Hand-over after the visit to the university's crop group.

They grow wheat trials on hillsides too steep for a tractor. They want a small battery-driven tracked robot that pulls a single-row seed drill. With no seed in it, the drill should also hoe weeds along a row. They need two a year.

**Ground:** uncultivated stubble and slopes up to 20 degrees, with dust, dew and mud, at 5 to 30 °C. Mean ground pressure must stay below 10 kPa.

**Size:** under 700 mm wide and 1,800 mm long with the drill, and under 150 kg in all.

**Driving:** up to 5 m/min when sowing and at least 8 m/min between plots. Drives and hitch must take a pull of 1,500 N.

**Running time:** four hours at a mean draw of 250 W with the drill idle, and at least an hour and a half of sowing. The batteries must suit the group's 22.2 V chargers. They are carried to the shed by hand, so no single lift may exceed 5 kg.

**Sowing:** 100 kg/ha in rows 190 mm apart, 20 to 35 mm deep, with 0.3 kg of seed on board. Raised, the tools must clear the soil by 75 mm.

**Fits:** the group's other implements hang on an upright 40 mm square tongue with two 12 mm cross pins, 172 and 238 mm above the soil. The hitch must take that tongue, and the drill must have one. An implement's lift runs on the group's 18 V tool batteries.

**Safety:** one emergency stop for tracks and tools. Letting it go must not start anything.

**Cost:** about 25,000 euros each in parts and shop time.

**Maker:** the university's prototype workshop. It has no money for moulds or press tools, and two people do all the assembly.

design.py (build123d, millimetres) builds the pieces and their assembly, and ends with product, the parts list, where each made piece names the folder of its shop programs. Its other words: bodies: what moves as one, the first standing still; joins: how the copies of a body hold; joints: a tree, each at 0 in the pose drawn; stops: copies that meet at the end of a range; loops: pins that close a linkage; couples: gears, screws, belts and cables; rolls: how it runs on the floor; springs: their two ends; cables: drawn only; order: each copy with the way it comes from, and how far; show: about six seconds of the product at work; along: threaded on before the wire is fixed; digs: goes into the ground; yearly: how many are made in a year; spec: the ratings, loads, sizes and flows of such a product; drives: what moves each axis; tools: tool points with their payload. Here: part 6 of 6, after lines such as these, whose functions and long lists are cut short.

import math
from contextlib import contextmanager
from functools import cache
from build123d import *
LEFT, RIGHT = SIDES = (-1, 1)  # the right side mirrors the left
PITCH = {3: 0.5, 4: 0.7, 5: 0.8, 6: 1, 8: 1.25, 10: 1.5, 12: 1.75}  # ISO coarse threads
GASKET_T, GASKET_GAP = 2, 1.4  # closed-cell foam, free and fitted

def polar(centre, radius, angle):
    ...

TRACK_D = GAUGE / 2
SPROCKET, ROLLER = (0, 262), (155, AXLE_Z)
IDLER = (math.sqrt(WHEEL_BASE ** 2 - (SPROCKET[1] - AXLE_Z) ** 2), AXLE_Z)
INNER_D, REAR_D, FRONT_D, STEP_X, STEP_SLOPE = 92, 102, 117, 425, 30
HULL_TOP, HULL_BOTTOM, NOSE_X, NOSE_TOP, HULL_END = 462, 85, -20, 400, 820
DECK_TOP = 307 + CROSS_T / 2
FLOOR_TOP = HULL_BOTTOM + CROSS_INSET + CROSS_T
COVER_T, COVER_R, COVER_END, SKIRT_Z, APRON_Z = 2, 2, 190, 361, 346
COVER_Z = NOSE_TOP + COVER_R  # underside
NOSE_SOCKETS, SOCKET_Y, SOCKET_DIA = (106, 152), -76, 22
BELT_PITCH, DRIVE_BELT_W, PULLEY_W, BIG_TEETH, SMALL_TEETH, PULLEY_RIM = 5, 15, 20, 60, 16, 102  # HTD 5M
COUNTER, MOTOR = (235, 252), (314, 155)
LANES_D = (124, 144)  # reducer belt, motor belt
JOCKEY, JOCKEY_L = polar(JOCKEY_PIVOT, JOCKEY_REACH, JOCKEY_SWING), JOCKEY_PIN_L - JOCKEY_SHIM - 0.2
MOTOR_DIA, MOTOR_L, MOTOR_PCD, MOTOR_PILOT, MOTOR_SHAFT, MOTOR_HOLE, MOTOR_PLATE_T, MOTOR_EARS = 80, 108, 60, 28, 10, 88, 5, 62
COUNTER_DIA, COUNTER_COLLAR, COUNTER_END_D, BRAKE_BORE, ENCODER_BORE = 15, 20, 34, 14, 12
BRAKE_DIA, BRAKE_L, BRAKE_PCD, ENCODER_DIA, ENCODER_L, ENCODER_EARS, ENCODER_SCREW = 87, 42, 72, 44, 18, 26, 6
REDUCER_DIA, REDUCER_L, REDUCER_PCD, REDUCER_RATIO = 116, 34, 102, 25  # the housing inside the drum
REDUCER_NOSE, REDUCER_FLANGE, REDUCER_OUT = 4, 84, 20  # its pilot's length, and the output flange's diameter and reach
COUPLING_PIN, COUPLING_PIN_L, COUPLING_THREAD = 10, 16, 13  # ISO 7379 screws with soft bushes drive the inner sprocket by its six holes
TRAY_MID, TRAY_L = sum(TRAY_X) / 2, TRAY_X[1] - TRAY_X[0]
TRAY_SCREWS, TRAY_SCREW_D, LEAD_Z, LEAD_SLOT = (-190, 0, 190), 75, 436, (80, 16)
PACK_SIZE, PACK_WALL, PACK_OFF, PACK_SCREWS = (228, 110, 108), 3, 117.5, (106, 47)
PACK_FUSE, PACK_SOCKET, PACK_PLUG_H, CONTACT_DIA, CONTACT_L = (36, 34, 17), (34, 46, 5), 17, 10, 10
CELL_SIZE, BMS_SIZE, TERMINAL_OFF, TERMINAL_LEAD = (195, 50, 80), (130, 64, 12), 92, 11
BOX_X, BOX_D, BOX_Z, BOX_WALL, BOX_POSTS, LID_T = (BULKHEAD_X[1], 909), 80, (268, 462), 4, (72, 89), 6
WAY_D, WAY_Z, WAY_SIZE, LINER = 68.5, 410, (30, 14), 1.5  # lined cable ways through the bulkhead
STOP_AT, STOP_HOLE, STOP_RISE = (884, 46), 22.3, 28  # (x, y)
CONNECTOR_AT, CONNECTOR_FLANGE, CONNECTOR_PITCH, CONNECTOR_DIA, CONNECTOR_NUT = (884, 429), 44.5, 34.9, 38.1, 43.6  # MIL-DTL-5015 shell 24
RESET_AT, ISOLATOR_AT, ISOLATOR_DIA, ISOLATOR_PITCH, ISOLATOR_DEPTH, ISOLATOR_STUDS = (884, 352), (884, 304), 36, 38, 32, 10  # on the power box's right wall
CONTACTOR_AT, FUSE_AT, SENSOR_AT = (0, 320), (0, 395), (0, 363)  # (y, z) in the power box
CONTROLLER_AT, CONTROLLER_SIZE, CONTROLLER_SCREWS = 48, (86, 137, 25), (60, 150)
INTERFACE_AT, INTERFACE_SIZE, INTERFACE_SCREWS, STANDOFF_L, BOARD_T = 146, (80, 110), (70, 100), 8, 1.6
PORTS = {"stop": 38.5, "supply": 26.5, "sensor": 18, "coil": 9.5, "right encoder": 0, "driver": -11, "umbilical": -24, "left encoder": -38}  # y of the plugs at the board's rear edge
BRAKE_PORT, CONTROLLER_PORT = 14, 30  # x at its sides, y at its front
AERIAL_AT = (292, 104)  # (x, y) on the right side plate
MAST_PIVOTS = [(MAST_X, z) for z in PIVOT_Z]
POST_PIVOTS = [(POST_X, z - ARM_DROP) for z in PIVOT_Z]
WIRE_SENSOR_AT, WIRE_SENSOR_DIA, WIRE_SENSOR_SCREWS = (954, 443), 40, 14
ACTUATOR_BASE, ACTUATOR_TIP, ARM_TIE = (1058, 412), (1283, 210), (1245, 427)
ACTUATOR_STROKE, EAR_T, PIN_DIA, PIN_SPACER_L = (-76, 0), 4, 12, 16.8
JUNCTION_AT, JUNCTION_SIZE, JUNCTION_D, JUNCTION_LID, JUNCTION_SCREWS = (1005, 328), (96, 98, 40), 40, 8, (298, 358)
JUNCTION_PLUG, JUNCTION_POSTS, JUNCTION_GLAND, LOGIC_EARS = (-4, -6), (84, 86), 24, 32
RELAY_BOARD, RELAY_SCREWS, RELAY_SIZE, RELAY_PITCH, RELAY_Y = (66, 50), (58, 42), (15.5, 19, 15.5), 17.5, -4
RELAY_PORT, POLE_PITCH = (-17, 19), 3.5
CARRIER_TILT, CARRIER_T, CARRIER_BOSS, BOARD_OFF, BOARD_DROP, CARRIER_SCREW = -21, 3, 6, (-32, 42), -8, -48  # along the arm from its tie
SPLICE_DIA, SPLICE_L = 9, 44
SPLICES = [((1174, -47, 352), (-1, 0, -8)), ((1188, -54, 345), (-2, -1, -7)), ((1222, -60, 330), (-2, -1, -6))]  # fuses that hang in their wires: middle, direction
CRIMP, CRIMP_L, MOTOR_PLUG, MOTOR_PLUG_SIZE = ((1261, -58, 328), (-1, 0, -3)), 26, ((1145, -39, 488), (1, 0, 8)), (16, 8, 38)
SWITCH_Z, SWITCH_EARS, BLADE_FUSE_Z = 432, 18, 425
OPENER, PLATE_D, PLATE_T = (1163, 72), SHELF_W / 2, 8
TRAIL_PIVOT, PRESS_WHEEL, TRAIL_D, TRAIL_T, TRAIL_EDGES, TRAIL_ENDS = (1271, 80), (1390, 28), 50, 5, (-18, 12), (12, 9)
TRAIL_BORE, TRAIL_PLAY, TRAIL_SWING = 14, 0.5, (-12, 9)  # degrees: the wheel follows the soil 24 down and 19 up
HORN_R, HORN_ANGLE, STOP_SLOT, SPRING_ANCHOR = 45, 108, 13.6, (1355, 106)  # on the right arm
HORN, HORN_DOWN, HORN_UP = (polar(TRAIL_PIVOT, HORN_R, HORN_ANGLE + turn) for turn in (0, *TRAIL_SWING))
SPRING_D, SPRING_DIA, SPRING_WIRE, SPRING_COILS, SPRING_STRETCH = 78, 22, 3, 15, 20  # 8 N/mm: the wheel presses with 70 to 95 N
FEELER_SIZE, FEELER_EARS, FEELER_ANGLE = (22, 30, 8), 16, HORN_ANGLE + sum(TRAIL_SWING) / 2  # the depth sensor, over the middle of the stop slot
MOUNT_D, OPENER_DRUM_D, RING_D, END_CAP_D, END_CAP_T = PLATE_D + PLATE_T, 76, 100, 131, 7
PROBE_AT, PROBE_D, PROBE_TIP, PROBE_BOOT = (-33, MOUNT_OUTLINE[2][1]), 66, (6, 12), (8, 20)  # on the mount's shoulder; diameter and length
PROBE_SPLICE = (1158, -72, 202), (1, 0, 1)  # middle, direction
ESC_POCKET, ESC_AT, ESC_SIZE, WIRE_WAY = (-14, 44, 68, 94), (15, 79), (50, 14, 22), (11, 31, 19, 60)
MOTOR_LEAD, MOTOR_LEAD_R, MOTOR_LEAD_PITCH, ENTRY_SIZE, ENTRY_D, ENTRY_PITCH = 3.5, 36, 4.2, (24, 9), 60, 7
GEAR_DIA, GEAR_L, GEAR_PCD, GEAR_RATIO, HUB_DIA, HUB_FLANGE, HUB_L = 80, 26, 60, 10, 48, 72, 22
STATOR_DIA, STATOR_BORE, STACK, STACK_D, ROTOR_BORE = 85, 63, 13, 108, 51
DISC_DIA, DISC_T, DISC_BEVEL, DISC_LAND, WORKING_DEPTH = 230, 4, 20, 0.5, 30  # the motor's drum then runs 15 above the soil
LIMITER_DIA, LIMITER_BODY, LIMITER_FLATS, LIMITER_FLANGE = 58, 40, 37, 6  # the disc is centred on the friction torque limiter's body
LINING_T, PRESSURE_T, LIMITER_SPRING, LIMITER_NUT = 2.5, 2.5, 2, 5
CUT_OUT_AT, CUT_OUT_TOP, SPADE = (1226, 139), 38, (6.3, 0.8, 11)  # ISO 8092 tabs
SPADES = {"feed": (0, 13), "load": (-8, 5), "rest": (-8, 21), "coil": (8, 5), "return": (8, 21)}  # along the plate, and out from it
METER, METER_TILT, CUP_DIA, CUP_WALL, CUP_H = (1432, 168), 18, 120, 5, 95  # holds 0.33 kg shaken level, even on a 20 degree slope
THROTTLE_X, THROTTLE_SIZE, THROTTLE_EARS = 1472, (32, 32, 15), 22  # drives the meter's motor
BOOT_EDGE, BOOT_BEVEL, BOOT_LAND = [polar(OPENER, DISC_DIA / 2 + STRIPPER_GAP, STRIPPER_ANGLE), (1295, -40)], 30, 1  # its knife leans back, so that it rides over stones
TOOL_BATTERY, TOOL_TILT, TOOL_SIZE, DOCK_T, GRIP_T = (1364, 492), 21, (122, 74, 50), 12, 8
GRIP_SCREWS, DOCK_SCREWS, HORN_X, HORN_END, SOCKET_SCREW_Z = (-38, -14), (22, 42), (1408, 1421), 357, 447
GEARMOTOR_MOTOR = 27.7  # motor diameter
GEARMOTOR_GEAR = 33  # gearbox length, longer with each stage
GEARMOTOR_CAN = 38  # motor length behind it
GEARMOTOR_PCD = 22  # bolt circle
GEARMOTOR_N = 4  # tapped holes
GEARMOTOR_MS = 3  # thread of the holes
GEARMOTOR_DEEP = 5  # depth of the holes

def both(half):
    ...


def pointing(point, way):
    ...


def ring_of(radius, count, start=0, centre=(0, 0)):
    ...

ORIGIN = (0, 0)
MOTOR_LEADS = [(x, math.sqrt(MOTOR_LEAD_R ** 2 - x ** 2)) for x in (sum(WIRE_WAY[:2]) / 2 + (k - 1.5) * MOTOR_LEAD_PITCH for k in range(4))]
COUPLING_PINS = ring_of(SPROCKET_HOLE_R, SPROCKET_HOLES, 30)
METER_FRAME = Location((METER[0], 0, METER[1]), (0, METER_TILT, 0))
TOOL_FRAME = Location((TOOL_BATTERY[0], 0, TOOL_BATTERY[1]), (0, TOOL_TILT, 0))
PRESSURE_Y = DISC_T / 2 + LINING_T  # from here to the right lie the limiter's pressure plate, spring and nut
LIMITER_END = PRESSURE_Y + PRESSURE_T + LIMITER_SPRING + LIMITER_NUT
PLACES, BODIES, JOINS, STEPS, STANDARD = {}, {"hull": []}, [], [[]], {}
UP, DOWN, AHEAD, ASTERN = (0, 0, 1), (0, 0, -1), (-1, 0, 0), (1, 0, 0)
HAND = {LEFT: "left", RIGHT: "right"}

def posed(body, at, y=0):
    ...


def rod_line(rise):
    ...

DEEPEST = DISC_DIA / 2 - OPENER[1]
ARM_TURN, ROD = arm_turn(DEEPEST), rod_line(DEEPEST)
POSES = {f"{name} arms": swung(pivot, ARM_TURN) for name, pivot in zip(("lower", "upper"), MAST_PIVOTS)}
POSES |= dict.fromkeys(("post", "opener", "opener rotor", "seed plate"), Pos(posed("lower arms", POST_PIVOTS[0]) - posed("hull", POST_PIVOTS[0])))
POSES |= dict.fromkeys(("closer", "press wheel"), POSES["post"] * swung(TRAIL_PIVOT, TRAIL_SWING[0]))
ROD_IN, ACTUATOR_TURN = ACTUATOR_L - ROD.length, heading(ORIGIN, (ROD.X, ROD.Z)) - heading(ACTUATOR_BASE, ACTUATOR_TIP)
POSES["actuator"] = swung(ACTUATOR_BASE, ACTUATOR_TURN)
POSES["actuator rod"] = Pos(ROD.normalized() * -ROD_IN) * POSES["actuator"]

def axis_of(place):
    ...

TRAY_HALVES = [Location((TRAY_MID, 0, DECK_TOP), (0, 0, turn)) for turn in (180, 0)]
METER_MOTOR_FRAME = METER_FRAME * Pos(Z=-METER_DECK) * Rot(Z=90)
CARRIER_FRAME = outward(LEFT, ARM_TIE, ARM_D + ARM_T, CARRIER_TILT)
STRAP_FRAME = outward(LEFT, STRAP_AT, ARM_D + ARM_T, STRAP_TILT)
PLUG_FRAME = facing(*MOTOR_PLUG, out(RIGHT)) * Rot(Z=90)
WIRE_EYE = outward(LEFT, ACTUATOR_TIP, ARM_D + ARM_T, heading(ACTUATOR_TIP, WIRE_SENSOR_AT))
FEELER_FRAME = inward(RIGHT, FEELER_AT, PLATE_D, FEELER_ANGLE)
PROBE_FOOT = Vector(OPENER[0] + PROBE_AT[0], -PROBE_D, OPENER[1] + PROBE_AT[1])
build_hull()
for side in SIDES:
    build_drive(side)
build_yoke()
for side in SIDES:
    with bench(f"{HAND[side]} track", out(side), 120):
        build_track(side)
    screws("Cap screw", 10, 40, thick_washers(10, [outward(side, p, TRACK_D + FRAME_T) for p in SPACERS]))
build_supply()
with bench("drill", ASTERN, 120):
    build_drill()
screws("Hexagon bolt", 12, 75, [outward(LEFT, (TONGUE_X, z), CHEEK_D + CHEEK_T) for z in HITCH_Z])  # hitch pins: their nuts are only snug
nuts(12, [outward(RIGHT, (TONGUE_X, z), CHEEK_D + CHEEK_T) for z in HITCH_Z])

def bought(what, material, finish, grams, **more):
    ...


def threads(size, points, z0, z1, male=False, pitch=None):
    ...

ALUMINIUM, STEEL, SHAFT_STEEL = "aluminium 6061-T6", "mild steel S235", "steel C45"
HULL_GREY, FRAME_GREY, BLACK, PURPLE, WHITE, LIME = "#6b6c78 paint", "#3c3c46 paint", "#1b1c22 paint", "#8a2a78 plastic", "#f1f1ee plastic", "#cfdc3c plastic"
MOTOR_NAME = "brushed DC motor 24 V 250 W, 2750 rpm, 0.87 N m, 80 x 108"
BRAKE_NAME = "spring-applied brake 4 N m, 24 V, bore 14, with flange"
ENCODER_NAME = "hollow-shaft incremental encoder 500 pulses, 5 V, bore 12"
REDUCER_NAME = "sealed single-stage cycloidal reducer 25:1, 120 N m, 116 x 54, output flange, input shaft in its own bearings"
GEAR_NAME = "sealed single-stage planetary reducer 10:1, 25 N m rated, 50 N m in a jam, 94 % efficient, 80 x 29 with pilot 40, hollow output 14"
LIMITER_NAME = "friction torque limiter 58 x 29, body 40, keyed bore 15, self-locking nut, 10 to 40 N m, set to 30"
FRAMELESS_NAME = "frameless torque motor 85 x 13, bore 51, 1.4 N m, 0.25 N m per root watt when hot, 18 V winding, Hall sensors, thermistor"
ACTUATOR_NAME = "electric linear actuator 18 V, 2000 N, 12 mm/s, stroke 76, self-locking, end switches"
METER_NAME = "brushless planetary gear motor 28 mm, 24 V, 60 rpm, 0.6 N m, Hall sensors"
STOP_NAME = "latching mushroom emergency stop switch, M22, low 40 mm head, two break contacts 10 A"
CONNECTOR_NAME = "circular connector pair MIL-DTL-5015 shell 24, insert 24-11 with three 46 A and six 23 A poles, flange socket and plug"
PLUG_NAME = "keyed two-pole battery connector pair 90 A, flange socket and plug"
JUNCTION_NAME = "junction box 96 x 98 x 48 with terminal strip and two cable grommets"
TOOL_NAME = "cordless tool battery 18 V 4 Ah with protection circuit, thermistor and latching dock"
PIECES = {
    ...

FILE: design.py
    "Motor pulley": bought("timing pulley HTD 5M, 16 teeth, 15 mm belt, bore 10", "steel", "steel", 80, threads=[{"male": False, "d": 4, "pitch": PITCH[4], "from": [MOTOR_SHAFT / 2, 0, -5], "to": [11, 0, -5]}]),
    "Track motor": bought(MOTOR_NAME, "steel", "black paint", 1500, threads=threads(5, ring_of(MOTOR_PCD / 2, 4, 45), 0, -10)),
    "Track motor armature": bought(MOTOR_NAME, "steel", "steel", 900),
    "Brake": bought(BRAKE_NAME, "steel", "zinc steel", 1050, threads=threads(3, ring_of(ENCODER_EARS, 2, 90), BRAKE_L, BRAKE_L - 8)),
    "Brake disc": bought(BRAKE_NAME, "steel", "steel", 80),
    "Encoder": bought(ENCODER_NAME, "PC", "black plastic", 25),
    "Encoder disc": bought(ENCODER_NAME, "aluminium", "aluminium", 8, threads=[{"male": False, "d": 3, "pitch": PITCH[3], "from": [-ENCODER_BORE / 2, 0, ENCODER_SCREW], "to": [-10, 0, ENCODER_SCREW]}]),
    "Reducer housing": bought(REDUCER_NAME, "steel", "steel", 1600, threads=threads(5, ring_of(REDUCER_PCD / 2, 6), 0, -12)),
    "Reducer carrier": bought(REDUCER_NAME, "steel", "steel", 1250, threads=threads(8, COUPLING_PINS, REDUCER_OUT, REDUCER_OUT - COUPLING_THREAD - 2)),
    "Coupling pin": bought("shoulder screw 10 x 16, M8, ISO 7379, 12.9", "alloy steel 12.9", "blackened steel", 24, threads=threads(8, [ORIGIN], -2.8, -COUPLING_THREAD, True)),
    "Coupling bush": bought("polyurethane coupling bush 18 x 10 x 16, 92 Shore A", "TPU", "black rubber", 3),
    "Reducer sun": bought(REDUCER_NAME, "steel", "steel", 280),
    "Circlip": bought("circlip DIN 471 15 x 1", "spring steel", "blackened steel", 0.7, flexible=True),
    "Traction battery": bought("lithium-polymer battery 6S 22.2 V 13 Ah 15 C", "lithium polymer", "grey plastic", 1600),
    "Protection board": bought("battery protection board 6S 100 A with balancer and thermistor", "FR4", "green paint", 90),
    "Pack fuse": bought("terminal fuse holder with a slow 60 A fuse and red cover", "PA6", "#e0444e plastic", 35),
    "Pack socket": bought(PLUG_NAME, "PC", "#8fa9cf plastic", 22),
    "Pack plug": bought(PLUG_NAME, "PC", "#8fa9cf plastic", 35),
    "Pack handle": bought("strap handle 22 x 130, steel strip in a PVC sleeve, 150 N", "PVC", "black plastic", 14),
    "Isolator": bought("rotary battery selector and isolator switch 1-off-2, break before make, 48 V 100 A, panel flange", "PA6", "red plastic", 120),
    "Reset button": bought("sealed push button M22, one make contact 6 A", "PA6", "blue plastic", 25, threads=threads(22, [ORIGIN], 0, -14, True, 1.5)),
    "Contactor": bought("sealed DC contactor 24 V coil, 100 A, makes 600 A", "PA6", "black plastic", 330),
    "Main fuse": bought("fuse block with fuses of 50 A and 30 A on one feed, and of 5 A on another", "PA6", "black plastic", 70),
    "Current sensor": bought("Hall current sensor, 100 A, analogue output", "PA6", "blue plastic", 25),
    "Motor driver": bought("two-channel DC motor driver 24 V, 32 A a channel, with current limit", "aluminium", "aluminium", 200),
    "Controller": bought("reconfigurable I/O controller with Wi-Fi and USB, 12 V 14 W", "ABS", "grey plastic", 230),
    "Board spacer": bought("nylon spacer 6 x 3.2 x 8", "PA6", "white plastic", 0.2),
    "Aerial": bought("Wi-Fi puck aerial 2.4 GHz", "ABS", "black plastic", 20),
    "Stop button": bought(STOP_NAME, "PA6", "#b8b0b8 plastic", 42, threads=threads(22, [ORIGIN], 0, -14, True, 1.5)),
    "Stop button head": bought(STOP_NAME, "PA6", "red plastic", 14),
    "Panel nut": bought("panel nut M22 x 1.5", "PA6", "grey plastic", 2, threads=threads(22, [ORIGIN], 0, -5, pitch=1.5)),
    "Nose socket": bought("sealed panel socket M22, USB", "PA6", "black plastic", 18, threads=threads(22, [ORIGIN], 0, -18, True, 1.5)),
    "Socket cap": bought("dust cap for a panel socket", "rubber", "black rubber", 5),
    "Connector socket": bought(CONNECTOR_NAME, "aluminium", "#3a3634 paint", 40),
    "Connector plug": bought(CONNECTOR_NAME, "aluminium", "#3a3634 paint", 75),
    "Actuator gearbox": bought(ACTUATOR_NAME, "aluminium", "#8c8a80 paint", 520),
    "Actuator tube": bought(ACTUATOR_NAME, "aluminium", "#2a2a30 paint", 330),
    "Actuator motor": bought(ACTUATOR_NAME, "steel", "#b3a470 paint", 720),
    "Actuator rod": bought(ACTUATOR_NAME, "stainless steel", "chrome", 330),
    "Height sensor": bought("draw-wire position sensor 500 mm, 5 V", "ABS", "black plastic", 45, threads=threads(3, ring_of(WIRE_SENSOR_SCREWS, 2, 90), 0, 7)),
    "Wire eye": bought("ring eye M6 for a draw wire", "stainless steel", "stainless steel", 1),
    "Depth sensor": bought("potted inductive position sensor, 20 mm along its face, 5 V, analogue output", "PBT", "black plastic", 12),
    "Junction box": bought(JUNCTION_NAME, "ABS", "#aab4cc plastic", 110),
    "Junction lid": bought(JUNCTION_NAME, "ABS", "#aab4cc plastic", 50),
    "Drill controller": bought("microcontroller module in a case, 5 V", "ABS", "#24406e plastic", 35),
    "Relay": bought("print relay SRD 5 V coil, changeover 10 A", "PBT", "#3f8fe0 plastic", 9),
    "Cable tie": bought("cable tie 4.8 x 200", "PA6", "white plastic", 1, flexible=True),
    "Arm tie": bought("cable tie 4.8 x 120", "PA6", "white plastic", 0.6, flexible=True),
    "Post tie": bought("cable tie 4.8 x 250", "PA6", "black plastic", 1.2, flexible=True),
    "Crimp splice": bought("insulated butt splice, in its wire", "PA6", "white plastic", 1),
    "Probe splice": bought("red heat-shrink splice, in its wire", "PA6", "#d42a2a plastic", 1),
    "Heat probe": bought("NTC temperature probe 10 k, tip 6 x 12, with red boot", "PA6", "#d42a2a plastic", 3),
    "Motor plug": bought("keyed two-pole connector pair 15 A, in its wires", "PC", "#d42a2a plastic", 8),
    "Drill switch": bought("toggle switch 30 A in a housing", "PA6", "#8e1c3c plastic", 35),
    "Blade fuse holder": bought("blade fuse holder with 15 A fuse", "PA6", "#8d8fd0 plastic", 15),
    "Inline fuse": bought("in-line fuse holder with fuse, in its wire", "PA6", "#d42a2a plastic", 5),
    "Cut out relay": bought("sealed changeover relay with tab, contact 50 A at 30 V DC, continuous 18 V coil of 200 ohm with suppressor", "PA6", "black plastic", 35),
    "Battery dock": bought(TOOL_NAME, "ABS", "#34343c plastic", 70, threads=threads(4, [(x, 0) for x in DOCK_SCREWS], -DOCK_T, 10 - DOCK_T)),
    "Tool battery": bought(TOOL_NAME, "ABS", LIME, 660),
    "Battery bumper": bought(TOOL_NAME, "TPE", "#4a4a54 plastic", 20),
    "Battery panel": bought(TOOL_NAME, "ABS", "#4a4a54 plastic", 3),
    "Battery top": bought(TOOL_NAME, "ABS", "#c4c8cc plastic", 6),
    "Hollow dowel": bought("hollow dowel 12 m6 x 8.4 x 12", "steel", "steel", 5),
    "Limiter hub": bought(LIMITER_NAME, "steel", "zinc steel", 290, threads=threads(LIMITER_BODY, [ORIGIN], -PRESSURE_Y - PRESSURE_T, -LIMITER_END, True, 1)),
    "Limiter lining": bought(LIMITER_NAME, "phenolic friction lining", "#5a4a3a plastic", 6),
    "Limiter plate": bought(LIMITER_NAME, "steel", "zinc steel", 28),
    "Limiter spring": bought(LIMITER_NAME, "spring steel", "blackened steel", 15),
    "Limiter nut": bought(LIMITER_NAME, "steel", "zinc steel", 38, threads=threads(LIMITER_BODY, [ORIGIN], 0, LIMITER_NUT, pitch=1)),
    "Bearing shim": bought("shim ring 25 x 35 x 2, steel, DIN 988", "steel", "steel", 7.3),
    "Opener gear housing": bought(GEAR_NAME, "steel", "steel", 520, threads=threads(5, ring_of(GEAR_PCD / 2, 4, 45), 0, 10)),
    "Opener gear carrier": bought(GEAR_NAME, "steel", "steel", 150),
    "Opener gear sun": bought(GEAR_NAME, "steel", "steel", 55),
    "Opener stator": bought(FRAMELESS_NAME, "laminated steel and copper", "copper", 335),
    "Opener rotor": bought(FRAMELESS_NAME, "steel and magnets", "nickel", 120),
    "Opener driver": bought("potted brushless motor driver 12 to 30 V 40 A on an aluminium base, with Hall and thermistor inputs, current and heat limit, speed and direction input and fault output", "aluminium", "black plastic", 35),
    "Meter gearbox": bought(METER_NAME, "steel and zinc", "steel", 85.8, threads=threads(GEARMOTOR_MS, ring_of(GEARMOTOR_PCD / 2, GEARMOTOR_N, 45), 0, -GEARMOTOR_DEEP)),
    "Meter motor": bought(METER_NAME, "zinc steel", "grey zinc steel", 85),
    "Meter motor shaft": bought(METER_NAME, SHAFT_STEEL, "steel", 5.3),
    "Speed controller": bought("potted brushless servo driver 18 V 2 A with Hall feedback, step input and current limit", "ABS", "black plastic", 25),
    "Cut off brush": bought("nylon strip brush 12 x 3 x 7.5", "PA6", "white plastic", 0.3),
    "Threaded insert": {"bought": "INSERT M3x4"},
    "Clinch nut": {"bought": "CLINCH M4"},
    "Thumb screw": bought("knurled thumb screw M4 x 8, with collar, head 16 x 9.5", "stainless steel 303", "stainless steel", 8, threads=threads(4, [ORIGIN], 0, -8, True)),
    "Rivet nut": bought("blind rivet nut M5, reduced head, sheet 0.5-3, steel", "zinc steel", "zinc steel", 1.6, threads=threads(5, [ORIGIN], -6.4, -11.9)),
    "Cartridge clip": bought("circlip DIN 471 58 x 2", "spring steel", "blackened steel", 13, flexible=True),
    "Pivot shim": bought("shim ring 20 x 28 x 1, steel, DIN 988", "steel", "steel", 2.4),
    "Bolt shim": bought("shim washer 10.5 x 30 x 1", "steel", "zinc steel", 5),
    "Cap sleeve": bought("aluminium spacer 8 x 5.3 x 4", "aluminium", "aluminium", 0.3),
    "Cap washer": {"bought": "ISO7089 M5"},
    "Grommet": bought(JUNCTION_NAME, "rubber", "black rubber", 2, flexible=True),
    "Edge trim": bought("grommet strip for 2 mm sheet", "rubber", "black rubber", 3, flexible=True),
    "Cable saddle": bought("self-adhesive cable saddle for 25 x 6", "PA6", "black plastic", 4),
    "Press wheel": bought("press wheel 90 x 30, rubber tyre, hub 60, plain bore 12", "PP", "#1b2028 plastic", 130),
    **STANDARD}


def hinge(name, at, carrier="hull", y=0, **more):
    return {"name": name, "type": "hinge", "on": carrier, "moves": name, "at": list(posed(carrier, at, y)), "axis": [0, -1, 0], **more}


def travel(ends, done):
    """A range from the lowest pose, counted from the lifted one."""
    return [round(end - done, 1) for end in ends]


def nth(name, side, each=1, which=1):
    """A copy on that side."""
    return f"{name}-{each * (side == RIGHT) + which}"


TRACK_RATIO = REDUCER_RATIO * BIG_TEETH / SMALL_TEETH
ARM_RANGE, LIFT_RANGE = travel((0, 23), ARM_TURN), travel(ACTUATOR_STROKE, -ROD_IN)
CLOSER_RANGE, AT_WORK = travel(TRAIL_SWING, TRAIL_SWING[0]), round(rod_line(DEEPEST - WORKING_DEPTH).length - ROD.length, 1)
JOINTS, COUPLES, DRIVES = [], [], []
for side, hand in HAND.items():
    JOINTS += [hinge(f"{hand} {role}", at, y=side * d) for role, at, d in (("sprocket", SPROCKET, TRACK_D), ("roller", ROLLER, TRACK_D), ("idler", IDLER, TRACK_D), ("reducer input", SPROCKET, LANES_D[1]),
                                                                          ("countershaft", COUNTER, FRONT_D), ("motor", MOTOR, FRONT_D), ("jockey", JOCKEY, LANES_D[0] + PULLEY_W / 2))]
    COUPLES += [
        {"follows": f"{hand} idler", "drive": f"{hand} sprocket", "between": [nth("Track wheel", side, 4, 1), nth("Sprocket", side, 2, 1)], "belt": nth("Outer track belt", side)},
        {"follows": f"{hand} roller", "drive": f"{hand} sprocket", "between": [nth("Track wheel", side, 4, 4), nth("Sprocket", side, 2, 2)], "belt": nth("Inner track belt", side)},
        {"follows": f"{hand} reducer input", "drive": f"{hand} sprocket", "ratio": -REDUCER_RATIO, "between": [nth("Reducer sun", side), nth("Reducer carrier", side)], "unit": True},
        {"follows": f"{hand} countershaft", "drive": f"{hand} reducer input", "between": [nth("Inner pulley", side), nth("Large pulley", side, 2, 1)], "belt": nth("Reducer belt", side)},
        {"follows": f"{hand} jockey", "drive": f"{hand} countershaft", "between": [nth("Jockey roller", side), nth("Inner pulley", side)], "belt": nth("Reducer belt", side), "crossed": True},
        {"follows": f"{hand} motor", "drive": f"{hand} countershaft", "between": [nth("Motor pulley", side), nth("Large pulley", side, 2, 2)], "belt": nth("Motor belt", side)}]
    DRIVES.append({"joint": f"{hand} sprocket", "by": [nth("Track motor", side), nth("Track motor armature", side)], "brake": True,
                   "rated": round(0.87 * TRACK_RATIO * 0.85), "peak": 120, "speed": round(2750 * 22.2 / 24 * 6 / TRACK_RATIO)})  # 85 % efficient, on 22.2 V

JOINTS += [
    hinge("lower arms", MAST_PIVOTS[0], range=ARM_RANGE), hinge("upper arms", MAST_PIVOTS[1], range=ARM_RANGE), hinge("post", POST_PIVOTS[0], "lower arms", range=[-end for end in ARM_RANGE[::-1]]),
    hinge("actuator", ACTUATOR_BASE, range=travel((0, 19), ACTUATOR_TURN)),
    {"name": "lift", "type": "slide", "on": "actuator", "moves": "actuator rod", "at": list(posed("lower arms", ACTUATOR_TIP)), "axis": list(ROD.normalized()), "range": LIFT_RANGE},
    hinge("opener", OPENER, "post"), hinge("opener rotor", OPENER, "post", -STACK_D),
    hinge("closer", TRAIL_PIVOT, "post", range=CLOSER_RANGE), hinge("press wheel", PRESS_WHEEL, "closer"),
    {"name": "seed plate", "type": "hinge", "on": "post", "moves": "seed plate", "at": list(posed("post", METER)), "axis": list(axis_of(METER_FRAME))},
    {"name": "stop button", "type": "slide", "on": "hull", "moves": "stop button", "at": [*STOP_AT, BOX_Z[1] + STOP_RISE], "axis": list(DOWN), "range": [0, 6], "holds_by": ["Stop button-1", "Stop button head-1"]}]
COUPLES.append({"follows": "opener rotor", "drive": "opener", "ratio": GEAR_RATIO, "between": ["Opener gear sun-1", "Opener gear carrier-1"], "unit": True})
DRIVES += [
    {"joint": "lift", "by": ["Actuator tube-1", "Actuator rod-1"], "rated": 2000, "peak": 2500, "speed": 12, "brake": True},
    {"joint": "opener", "by": ["Opener stator-1", "Opener rotor-1"], "rated": 12, "peak": 20, "speed": 1440},  # the peak is the driver's 40 A
    {"joint": "seed plate", "by": ["Meter gearbox-1", "Meter motor shaft-1"], "rated": 0.6, "peak": 1, "speed": 270}]  # 45 rpm on 18 V sow 170 g a minute
# The plate is stepped by the track encoders' count, so the rate holds at any speed down to a stop: 100 kg/ha in 190 mm rows are 1.9 g, half a turn, a metre
# At work the lift follows the depth sensor: it keeps the closer 14 degrees off its lower stop, and so the boot 27 under the soil that the press wheel feels
# At 12 N m the opener gives 302 W and loses 67: 19 in the reducer, 26 in copper, 12 in iron, 10 in the driver. Its 0.09 m2 of metal shed that at a rise of 50 K, less what post and disc take


def lead(d, colour, *stops, bend=4):
    """A cable along corners that are rounded to bend x d where there is room; a body's name holds for the corners after it."""
    corners, body = [], "hull"
    for stop in stops:
        if isinstance(stop, str):
            body = stop
        else:
            corners.append((body, (POSES.get(body, Pos()) * Pos(Vector(stop))).position))
    legs = [b[1] - a[1] for a, b in zip(corners, corners[1:])]
    wants = [0] + [math.tan(math.radians(u.get_angle(v)) / 2) for u, v in zip(legs, legs[1:])] + [0]
    room = [leg.length / ((a + b) or 1) for leg, a, b in zip(legs, wants, wants[1:])]
    run = [(*corners[0], legs[0])]
    for k, (body, at) in enumerate(corners[1:-1]):
        back = wants[k + 1] * min(bend * d, room[k], room[k + 1])
        run += [(body, at - legs[k].normalized() * back, legs[k]), (body, at + legs[k + 1].normalized() * back, legs[k + 1])]
    run.append((*corners[-1], legs[-1]))
    apart = [a for a, b in zip(run, run[1:]) if (a[1] - b[1]).length > 0.5] + run[-1:]
    return {"d": d, "finish": f"{colour} rubber", "through": [[body, [round(v, 1) for v in at], [round(v, 3) for v in way.normalized()]] for body, at, way in apart]}


def on_board(k, x, y, above=4):
    return (CARRIER_FRAME * Pos(BOARD_OFF[k] + x, BOARD_DROP + y, CARRIER_T + CARRIER_BOSS + BOARD_T + above)).position


def terminal(k, relay, pole):
    """Out of a relay's screw terminal, and clear of the board."""
    return ["upper arms", *(on_board(k, relay * RELAY_PITCH + pole * POLE_PITCH, -RELAY_BOARD[1] / 2 - drop) for drop in (-1, 22))]


def back(stops):
    return [stops[0], *stops[:0:-1]]


def dock(x, y):
    return ["post", *((TOOL_FRAME * Pos(x, y, -DOCK_T - drop)).position for drop in (0, 25))]


def spade(name, rise):
    """Down onto a tab of the cut-out relay."""
    x, off = SPADES[name]
    return ["post", *((CUT_OUT_AT[0] + x, -MOUNT_D - off, CUT_OUT_AT[1] + CUT_OUT_TOP + SPADE[2] + up) for up in (rise, 0))]


def through(place, length, lead_in=9):
    """Straight through something that hangs in the wire."""
    return [(place * Pos(Z=along)).position for along in (-length / 2 - lead_in, *both(length / 2), length / 2 + lead_in)]


def splice(k):
    return through(pointing(*SPLICES[k]), SPLICE_L)


def to_port(name, x=235, off=0):
    return (x, PORTS[name] + off, INTERFACE_Z), (INTERFACE_AT + INTERFACE_SIZE[0] / 2, PORTS[name] + off, INTERFACE_Z)


def to_throttle(x, y):
    return (THROTTLE_X + x, y, 110), (THROTTLE_X + x, -THROTTLE_SIZE[1] / 2, 110)


def along_tray(x, z, port, off=0):
    """From x in the power box through the right cable way, beside the tray and down to the interface board."""
    return (x, WAY_D, z), (304, WAY_D, z), (262, PORTS[port] + off, z), *to_port(port, off=off)


def in_pack(half):
    """Both cell blocks to the protection board, and on to fuse and socket under the lid."""
    top, lid = PACK_WALL + CELL_SIZE[2], PACK_SIZE[2] + PACK_WALL + GASKET_GAP
    cells = [(colour, (way * 90, y, top), (way * 76, y, top + 16), (x, y, top + 6)) for colour, way, x in ((RED, -1, -50), (DARK, 1, 40)) for y in both(22)]
    runs = [(colour, (x, TERMINAL_LEAD, top + 6), *[(way * TERMINAL_OFF, TERMINAL_LEAD, z) for z in (top + 9, lid)]) for colour, way, x in ((RED, -1, -50), (DARK, 1, 58))]
    runs.append((RED, *[(way * TERMINAL_OFF, -TERMINAL_LEAD, z) for way, z in ((-1, lid), (-1, top + 15), (1, top + 15), (1, lid))]))
    return [lead(d, colour, *[(half * Pos(x + PACK_OFF, y, z)).position for x, y, z in corners]) for d, some in ((4, cells), (5, runs)) for colour, *corners in some]


def hank(loops):
    """A hank of line, thrown on the nose."""
    stops = []
    for k in range(4 * loops):
        x, y = polar((146 + 14 * math.sin(0.37 * k), 12 + 16 * math.sin(0.23 * k)), 36, 83 * k)
        stops.append((x, 1.45 * y, COVER_Z + COVER_T + 1.6 + 0.36 * k))
    return stops


PLUG_X, PLUG_Z = [TRAY_MID + way * (PACK_OFF + TERMINAL_OFF - PACK_SOCKET[0] / 2) for way in SIDES], LEAD_Z
STUD_Y, (STUD_OUT, STUD_REAR, STUD_FRONT) = BOX_D - ISOLATOR_DEPTH - 10, ring_of(ISOLATOR_STUDS, 3, 90, ISOLATOR_AT)  # to the loads, and from the rear and the front pack
BOX_FLOOR, INTERFACE_Z, DRIVER_TOP = BOX_X[0] + BOX_WALL, DECK_TOP + STANDOFF_L + BOARD_T + 4, FLOOR_TOP + 18
FUSE_TOP, SENSOR_FACE, CONTROLLER_TOP = FUSE_AT[1] + 12, BOX_FLOOR + 22, DECK_TOP + CONTROLLER_SIZE[2]
JUNCTION_WAY = JUNCTION_AT[0] + JUNCTION_GLAND, -JUNCTION_D - JUNCTION_SIZE[2] / 2
JUNCTION_END = JUNCTION_AT[0] + JUNCTION_SIZE[0] / 2
LOGIC_X, LOGIC_TOP = JUNCTION_END + 10, JUNCTION_AT[1] + 27
ENTRY_X, ESC_Z = OPENER[0] + ESC_AT[0], [OPENER[1] + ESC_AT[1] + off for off in both(ESC_SIZE[1] / 2)]
SOCKET_BACK, JUNCTION_FOOT = 14 - BOX_D, JUNCTION_AT[1] - JUNCTION_SIZE[1] / 2
RED, DARK, YELLOW, GREY, BLUE, PALE = "#d42a2a", "#17171b", "#e2c53a", "#9aa0b4", "#3a46c0", "#e8e4e0"
PLUS, OUTPUT, MINUS = -1, 0, 1  # poles of a relay's terminal

# Rails
#   22.2 V supply: two packs of 26 Ah, each behind its 100 A protection board, slow 60 A fuse and 90 A plug, on 6 mm2 silicone leads to a stud of its own on the isolator,
#     which takes one pack at a time: 48 A with every drive at its rating, 85 A for seconds. Plus runs through the contactor to the fuse block, minus through the current sensor.
#   22.2 V traction: from the fuse block's 50 A fuse to the motor driver: 2 x 32 A, for 14 A rated and 25 A peak a motor, on 4 mm2.
#   22.2 V opener: from the fuse block's 30 A fuse on 4 mm2 through two 46 A poles of the umbilical and the cut-out relay to the opener's driver, 17 A rated and 32 A for seconds.
#     Three 2.5 mm2 phase leads (25 A rated, 40 A for seconds) and a lead for the Hall sensors and the winding's thermistor go on to the stator; the driver cuts back at 110 C.
#     The drill controller sets speed and direction, reads a stall, and stops the sowing when the heat probe in the mount reaches 80 C.
#     Contactor and cut-out relay lie in series, and the stop button opens both. The relay's rest contact reports to the drill controller through 47 k at its tab: before each run
#     it must be live with the contactor shut, and dead with it open. Only then the relay closes, on the dead branch, and the contactor takes the drivers' inrush.
#   22.2 V control: from the 5 A fuse, fed ahead of the contactor, to the interface board, and back to the sensor. It feeds a 12 V converter for the controller, both brakes (0.8 A
#     each) and the contactor's coil (0.2 A), which MOSFETs switch. Brakes and coil draw through the stop button and a relay that holds itself: pressed, the button
#     cuts the drives and brakes them. Releasing it starts nothing; the reset button pulls the relay in again. The controller reads the relay and clears its commands.
#   5 V logic: a 2 A converter on the interface board, for both encoders, the current sensor and, through the umbilical, the drill controller, its height and depth sensors, the heat probe
#     and six relay coils. The umbilical also carries the serial link. These coils draw through the second contacts of the stop button and of the holding relay.
#   18 V drill: tool battery, 15 A blade fuse, switch, then a 10 A fuse to the plus rails of both relay boards; 5.5 A in all. A relay at rest holds its output on minus.
#     Two on board 1 reverse the actuator (5 A, 7.5 A fuses). Board 2 feeds the 18 V coil of the cut-out relay (0.09 A) and the meter motor's speed controller (0.4 A),
#     which takes its steps from the drill controller.
#   A sensor's, brake's or coil's cable holds all of its cores.
CABLES = [
    # In the packs, and from their plugs, with slack to pull them, to isolator and sensor
    *[cable for half in TRAY_HALVES for cable in in_pack(half)],
    lead(5, RED, (PLUG_X[0], 12, 442), (396, 24, 452), (404, -18, 454), (436, -34, PLUG_Z), (888, -34, PLUG_Z), *[(STUD_FRONT[0], y, STUD_FRONT[1]) for y in (-34, STUD_Y)]),
    lead(5, DARK, (PLUG_X[0], -8, 434.5), (382, -8, 434.5), (386, 34, 434.5), (490, 34, PLUG_Z), (535, 38, 458), (590, 34, PLUG_Z), (858, 34, PLUG_Z), (858, 11, SENSOR_AT[1]), (SENSOR_FACE, 11, SENSOR_AT[1]), bend=8),
    lead(5, RED, (PLUG_X[1], 5, 435), (726, 5, 435), (726, -28, 435), (882.5, -28, PLUG_Z), (882.5, -28, STUD_REAR[1]), (STUD_REAR[0], STUD_Y, STUD_REAR[1])),
    lead(5, DARK, (PLUG_X[1], -5, 441.5), (726, -5, 441.5), (726, 28, 441.5), (776, 28, PLUG_Z), (852, 28, PLUG_Z), (852, 3, SENSOR_AT[1]), (SENSOR_FACE, 3, SENSOR_AT[1])),
    # Isolator, contactor, fuse and sensor to the driver, and on to the motors
    lead(5, RED, (STUD_OUT[0] - 2.6, STUD_Y, STUD_OUT[1]), (875, 18, CONTACTOR_AT[1])),
    lead(5, RED, (873, -18, CONTACTOR_AT[1]), (873, -44, CONTACTOR_AT[1]), (873, -22, FUSE_AT[1]), (BOX_FLOOR + 28, -22, FUSE_AT[1])),
    lead(5, RED, (833, -33, 402), (833, -WAY_D, 402), (303, -WAY_D, 402), (303, -20, 222), (488, -12, 200), (488, -12, DRIVER_TOP)),
    lead(5, DARK, (SENSOR_FACE, -10, SENSOR_AT[1]), (855, -10, SENSOR_AT[1]), (855, -WAY_D, 410), (295, -WAY_D, 410), (295, -12, 214), (470, 12, 190), (488, 12, 160), (488, 12, DRIVER_TOP)),
    *[lead(4, colour, (412, side * y, DRIVER_TOP), (412, side * y, MOTOR[1]), (MOTOR[0] + MOTOR_DIA / 2, side * y, MOTOR[1])) for side in SIDES for colour, y in ((RED, 13), (DARK, 19))],
    # Control supply, contactor coil, current sensor, stop and reset buttons
    lead(5, RED, *[(STUD_OUT[0] + 2.6, y, z) for y, z in ((STUD_Y, STUD_OUT[1]), (18, STUD_OUT[1]), (18, 426))], (832, 18, 426), (832, 18, FUSE_TOP)),
    lead(3, RED, (BOX_FLOOR + 28, 24, FUSE_AT[1]), (866, 28, FUSE_AT[1]), *along_tray(866, 409, "supply", 1.75)),
    lead(3, DARK, (SENSOR_FACE, -3, SENSOR_AT[1] - 5), (880, -3, SENSOR_AT[1] - 5), (880, 30, 392), *along_tray(880, 413, "supply", -1.75)),
    lead(3.5, DARK, (845, 27, CONTACTOR_AT[1]), (845, 62, CONTACTOR_AT[1]), *along_tray(845, 400, "coil")),
    lead(3.5, GREY, (824, 16, SENSOR_AT[1]), (824, 40, SENSOR_AT[1]), (858, 64, 380), *along_tray(858, 405, "sensor")),
    lead(4, GREY, (*STOP_AT, BOX_Z[1] - 46), (*STOP_AT, 385), (890, WAY_D + 4, 380), *along_tray(890, 418, "stop")),
    *[lead(2, colour, (x, BOX_D - 30, RESET_AT[1]), (x, 35, RESET_AT[1]), (x, 40, BOX_Z[1] - 46)) for colour, x in ((RED, 890), (YELLOW, 886))],
    # Brakes, encoders and the driver's signals
    *[lead(3.5, DARK, (266, side * 62, 283), (282, side * 62, 299), (282, side * 72, INTERFACE_Z), *[(INTERFACE_AT + BRAKE_PORT, side * y, INTERFACE_Z) for y in (76, INTERFACE_SIZE[1] / 2)]) for side in SIDES],
    *[lead(3.5, GREY, (COUNTER[0] + 28, side * 41, COUNTER[1]), (276, side * 41, COUNTER[1]), *to_port(f"{HAND[side]} encoder", 270)) for side in SIDES],
    lead(3.5, GREY, (412, 0, DRIVER_TOP), (412, 0, 180), (350, 0, 205), (284, 0, 205), *to_port("driver", 284)),
    # Controller, aerial and the sockets on the nose
    *[lead(5, GREY, (CONTROLLER_AT + CONTROLLER_SIZE[0] / 2 - 8, side * CONTROLLER_PORT, INTERFACE_Z), (INTERFACE_AT - INTERFACE_SIZE[0] / 2, side * CONTROLLER_PORT, INTERFACE_Z)) for side in SIDES],
    lead(3, DARK, (AERIAL_AT[0], AERIAL_AT[1] - 14, HULL_TOP + 5), (AERIAL_AT[0], 79, HULL_TOP + 5), (AERIAL_AT[0], 82, 435), (230, 80, 392), (CONTROLLER_AT, 50, 392), (CONTROLLER_AT, 50, CONTROLLER_TOP)),
    *[lead(4, DARK, (x, SOCKET_Y, COVER_Z + COVER_T - 18), (x, SOCKET_Y, z), (to, y, z), (to, y, CONTROLLER_TOP)) for x, z, to, y in zip(NOSE_SOCKETS, (360, 368), (70, 40), (-55, -35))],
    # Umbilical, and its two ends inside the boxes
    lead(4, RED, (832, -12, FUSE_TOP), (832, -12, 428), (897, -12, 428), (897, SOCKET_BACK, 428)),
    lead(4, DARK, (SENSOR_FACE, -10, SENSOR_AT[1] + 5), (897, -10, SENSOR_AT[1] + 5), (896, -46, 421), (894, SOCKET_BACK, 421)),
    lead(5, DARK, (CONNECTOR_AT[0], SOCKET_BACK, CONNECTOR_AT[1]), (CONNECTOR_AT[0], -44, CONNECTOR_AT[1]), (850, -44, 422), (832, -WAY_D, 418), (286, -WAY_D, 418), *to_port("umbilical", 255)),
    lead(16, "#2b2429", (CONNECTOR_AT[0], -BOX_D - 52, CONNECTOR_AT[1]), (CONNECTOR_AT[0], -186, CONNECTOR_AT[1]), (890, -190, 290), (974, -228, 280), (1001, -170, 322), (1001, -140, 322), bend=9),
    lead(4, GREY, (1001, -74, 322), (1001, JUNCTION_WAY[1], 322), (JUNCTION_END, JUNCTION_WAY[1], 322.5)),
    # Drill controller to height sensor and relay boards, and the sensor's draw wire
    lead(3, DARK, (WIRE_SENSOR_AT[0] - 20, -44, WIRE_SENSOR_AT[1]), (921, -44, WIRE_SENSOR_AT[1]), (919, -44, 488), (950, -76, 488), (1026, -64, 430), (1026, -64, 327), (JUNCTION_END, -65, 327), bend=9),
    lead(6, GREY, (JUNCTION_END, -56.5, 329), (1029, -56.5, 329), (1029, -56.5, 405), "upper arms", (1044, -84, 443), *[(STRAP_FRAME * Pos(x, 2, 3.2)).position for x in both(22)], on_board(0, RELAY_PORT[0] - 30, RELAY_PORT[1], 10), on_board(0, *RELAY_PORT, 10), bend=7),
    lead(3, DARK, (JUNCTION_END, -62.5, 333), (1033, -63, 333), (1033, -63, 410), (1090, -52, 500), "upper arms", (1150, -48, 478), on_board(0, 20, 40, 10), on_board(1, RELAY_PORT[0], 40, 10), on_board(1, *RELAY_PORT, 10), bend=14),
    lead(1, "#d8d4d0", (WIRE_SENSOR_AT[0] + 17, -44, WIRE_SENSOR_AT[1] + 10), "lower arms", (WIRE_EYE * Pos(14, 0, 1)).position),  # 320 to 390 long
    # Tool battery, fuse and switch to the rails of board 2
    lead(3.5, RED, *dock(25, 26), (1372, 28, 358), (1366, 0, 355), (1366, 0, BLADE_FUSE_Z - 48), bend=6),
    lead(3.5, RED, "post", (1370, 8, BLADE_FUSE_Z - 7), (1370, 8, 436), (1360, 44, 436), (1294, 44, SWITCH_Z), (1294, 13, SWITCH_Z)),
    lead(3.5, RED, "post", (1292, -6, SWITCH_Z - 14), (1292, -6, 335), (1270, -62, 285), "upper arms", (1226, -72, 268), (1208, -66, 284), *splice(2)[::-1], *back(terminal(1, -1, PLUS)), bend=8),
    lead(3.5, DARK, *dock(-50, -29), (1312, -58, 440), (1322, -66, 325), (1288, -56, 312), *back(terminal(1, 1, MINUS)), bend=8),
    # Rails of board 1, and the actuator
    lead(3, RED, *terminal(1, 0, PLUS), (1250, -40, 330), (1212, -40, 342), *back(terminal(0, 1, PLUS)), bend=9),
    lead(3, DARK, *terminal(1, 0, MINUS), (1256, -46, 316), (1212, -46, 322), *back(terminal(0, 1, MINUS)), bend=9),
    *[lead(3, colour, *terminal(0, relay, OUTPUT), *splice(relay + 1), (1158, y - 10, 292), (1112, y - 14, 345), (1124, y - 10, 420), (1137 - x, -47, 446),
           *through(PLUG_FRAME * Pos(x, 0), MOTOR_PLUG_SIZE[2])[1:], "actuator", (1158 - x, -24, 552 - x), (1177 - x / 2, -13, 521 - x / 2), bend=14)
      for colour, relay, x, y in ((RED, -1, 4, -36), (DARK, 0, -4, -40))],
    # Depth sensor and heat probe
    lead(2.5, RED, (LOGIC_X, -70, LOGIC_TOP), (LOGIC_X, -70, 381), (1076, -70, 381), "lower arms", (1146, -68, 276), "post", (1205, -44, 212), (1262, -42, 174), (1284, -26, 153), (1284, 36, 153),
         *[(FEELER_FRAME * Pos(FEELER_SIZE[0] / 2 + up, -10, FEELER_SIZE[2] / 2)).position for up in (17, 0)], bend=8),
    lead(2.5, RED, "post", *[PROBE_FOOT + (0, 0, PROBE_BOOT[1] + up) for up in (0, 14)], *through(pointing(*PROBE_SPLICE), CRIMP_L), (1195, -78, 244), "upper arms", (1198, -80, 296), (1160, -80, 314),
         "hull", (1112, -76, 322), *[(LOGIC_X + x, -72, 344) for x in (24, 10)], bend=8),
    # Speed controller and meter motor
    lead(3, YELLOW, *terminal(1, -1, OUTPUT), (1250, -50, 300), "post", (1254, -51, 200), (1320, -52, 152), (1385, -68, 140), (1440, -68, 124), *to_throttle(4, -46), bend=14),
    lead(3, BLUE, *dock(25, -26), (1376, -24, 322), (1360, -32, 281), (1330, -48, 246), (1316, -48, 203), (1322, -47, 158), (1385, -64, 142), (1440, -64, 124), *to_throttle(-4, -43), bend=14),
    lead(2.5, PALE, (LOGIC_X, -66, LOGIC_TOP), (LOGIC_X, -66, 377), (1075, -66, 377), "lower arms", (1144, -65, 273), "post", (1205, -42, 208), (1278, -44, 160), (1320, -60, 156), (1385, -74, 140), (1440, -74, 124), *to_throttle(-11, -52), bend=8),
    lead(4, DARK, "post", (THROTTLE_X - THROTTLE_SIZE[0] / 2, 0, 109), (METER_MOTOR_FRAME * Pos(0, -GEARMOTOR_MOTOR / 2, 6 - GEARMOTOR_GEAR - GEARMOTOR_CAN)).position),
    # Cut-out relay, opener driver and stator
    lead(3.5, DARK, *terminal(1, 1, OUTPUT)[:2], (1272, -54, 362), *through(pointing(*CRIMP), CRIMP_L), "post", (1237, -80, 255), *spade("coil", 26)),
    lead(3, DARK, *terminal(1, -1, MINUS), (1252, -59, 340), "post", (1240, -105, 279), *spade("return", 30), bend=9),
    lead(3, GREY, (JUNCTION_END, -65, 322.5), (JUNCTION_WAY[0], -65, 322.5), (JUNCTION_WAY[0], -65, JUNCTION_FOOT - 32), "lower arms", (1110, -62, 244), *spade("rest", 26), bend=6),
    lead(4, RED, (1008, -74, 318), (1008, -60, 318), (JUNCTION_WAY[0] + 4.5, -60, 300), (JUNCTION_WAY[0] + 4.5, -60, JUNCTION_FOOT - 27), "lower arms", (1120, -58, 250), *spade("feed", 32), bend=5),
    lead(4, RED, *back(spade("load", 15)), (ENTRY_X + ENTRY_PITCH, -ENTRY_D, 200), (ENTRY_X + ENTRY_PITCH, -ENTRY_D, ESC_Z[1])),
    lead(4, DARK, (1001, -74, 313), (1001, -60, 313), (JUNCTION_WAY[0] - 4.5, -60, 298), (JUNCTION_WAY[0] - 4.5, -60, JUNCTION_FOOT - 38), "lower arms", (1107, -58, 237),
         "post", (ENTRY_X - ENTRY_PITCH, -ENTRY_D, 209), (ENTRY_X - ENTRY_PITCH, -ENTRY_D, ESC_Z[1]), bend=5),
    lead(3, DARK, (JUNCTION_END, -55, 323), (JUNCTION_WAY[0], -55, 323), (JUNCTION_WAY[0], -55, JUNCTION_FOOT - 32), "lower arms", (1110, -52, 244), "post", (ENTRY_X, -ENTRY_D, 212), (ENTRY_X, -ENTRY_D, ESC_Z[1]), bend=7),
    *[lead(MOTOR_LEAD, colour, "post", *[(OPENER[0] + x, -d, OPENER[1] + z) for d, z in ((56, ESC_Z[0] - OPENER[1]), (56, 54.5), (82, 54.5), (82, y), (STACK_D - 5.5, y))], bend=3.1)
      for colour, (x, y) in zip((RED, YELLOW, DARK, GREY), MOTOR_LEADS)],
    # The dust cap's tether, and a hank of line
    lead(1.5, PALE, *[(NOSE_SOCKETS[0] + x, SOCKET_Y + y, COVER_Z + COVER_T + z) for x, y, z in ((8, -6, 19), (24, -14, 20), (22, -30, 1), (8, -36, 0.75))], bend=8),
    lead(2.5, "#e8467f", *hank(12), bend=14)]

product = {
    "name": "Tracked field robot with a single-row drill",
    "yearly": 2,  # a university's prototype
    "pieces": PIECES,
    "bodies": BODIES,
    "joins": JOINS,
    "joints": JOINTS,
    "loops": [{"between": ["upper arms", "post"], "at": list(posed("post", POST_PIVOTS[1])), "axis": [0, 1, 0]},
              {"between": ["actuator rod", "lower arms"], "at": list(posed("lower arms", ACTUATOR_TIP)), "axis": [0, 1, 0]}],
    "couples": COUPLES,
    "stops": [{"joint": "closer", "at": end, "between": ["Cap screw M8x16-5", "Far plate-1"]} for end in CLOSER_RANGE],
    "springs": [{"copy": "Closer spring-1", "from": ["closer", list(posed("closer", HORN, SPRING_D))], "to": ["post", list(posed("post", SPRING_ANCHOR, SPRING_D))]}],
    "drives": DRIVES,
    "tools": [{"on": "Tilling disc-1", "at": list(posed("post", (OPENER[0], -DEEPEST))), "payload_kg": 0.3}],
    "rolls": {"along": list(AHEAD), "wheels": [[f"{hand} sprocket", nth("Sprocket", side, 2)] for side, hand in HAND.items()]},
    "digs": ["Tilling disc-1", "Boot shank-1", "Boot cheek-1", "Boot cheek-2", "Closing blade-1", "Far closing blade-1", "Press wheel-1"],
    "cables": CABLES,
    "order": STEPS[0],
    "show": [{"move": {"lift": LIFT_RANGE[0]}, "seconds": 1.2},
             {"move": {"roll": -150}, "seconds": 1},
             {"move": {"lift": AT_WORK, "opener": 720, "closer": -TRAIL_SWING[0]}, "seconds": 1.2},
             {"move": {"roll": 250, "opener": 2520, "seed plate": 200, "press wheel": 510}, "seconds": 3, "steady": True}],
    "spec": {"grams": 120000,
             "volts": 22.2, "watts": 250, "run_hours": 4,  # the carrier's mean draw without a towed load; with the opener at its rating the robot takes 620 W and runs 1.9 h
             "loads": [{"on": "Mast tongue-1", "newtons": 1500, "way": [1, 0, 0]}, {"on": "Tilling disc-1", "newtons": 250, "way": [0.6, 0, 0.8]},
                       {"on": "Boot shank-1", "newtons": 250, "way": [1, 0, 0], "at": list(posed("post", BOOT_EDGE[1]))}]}}
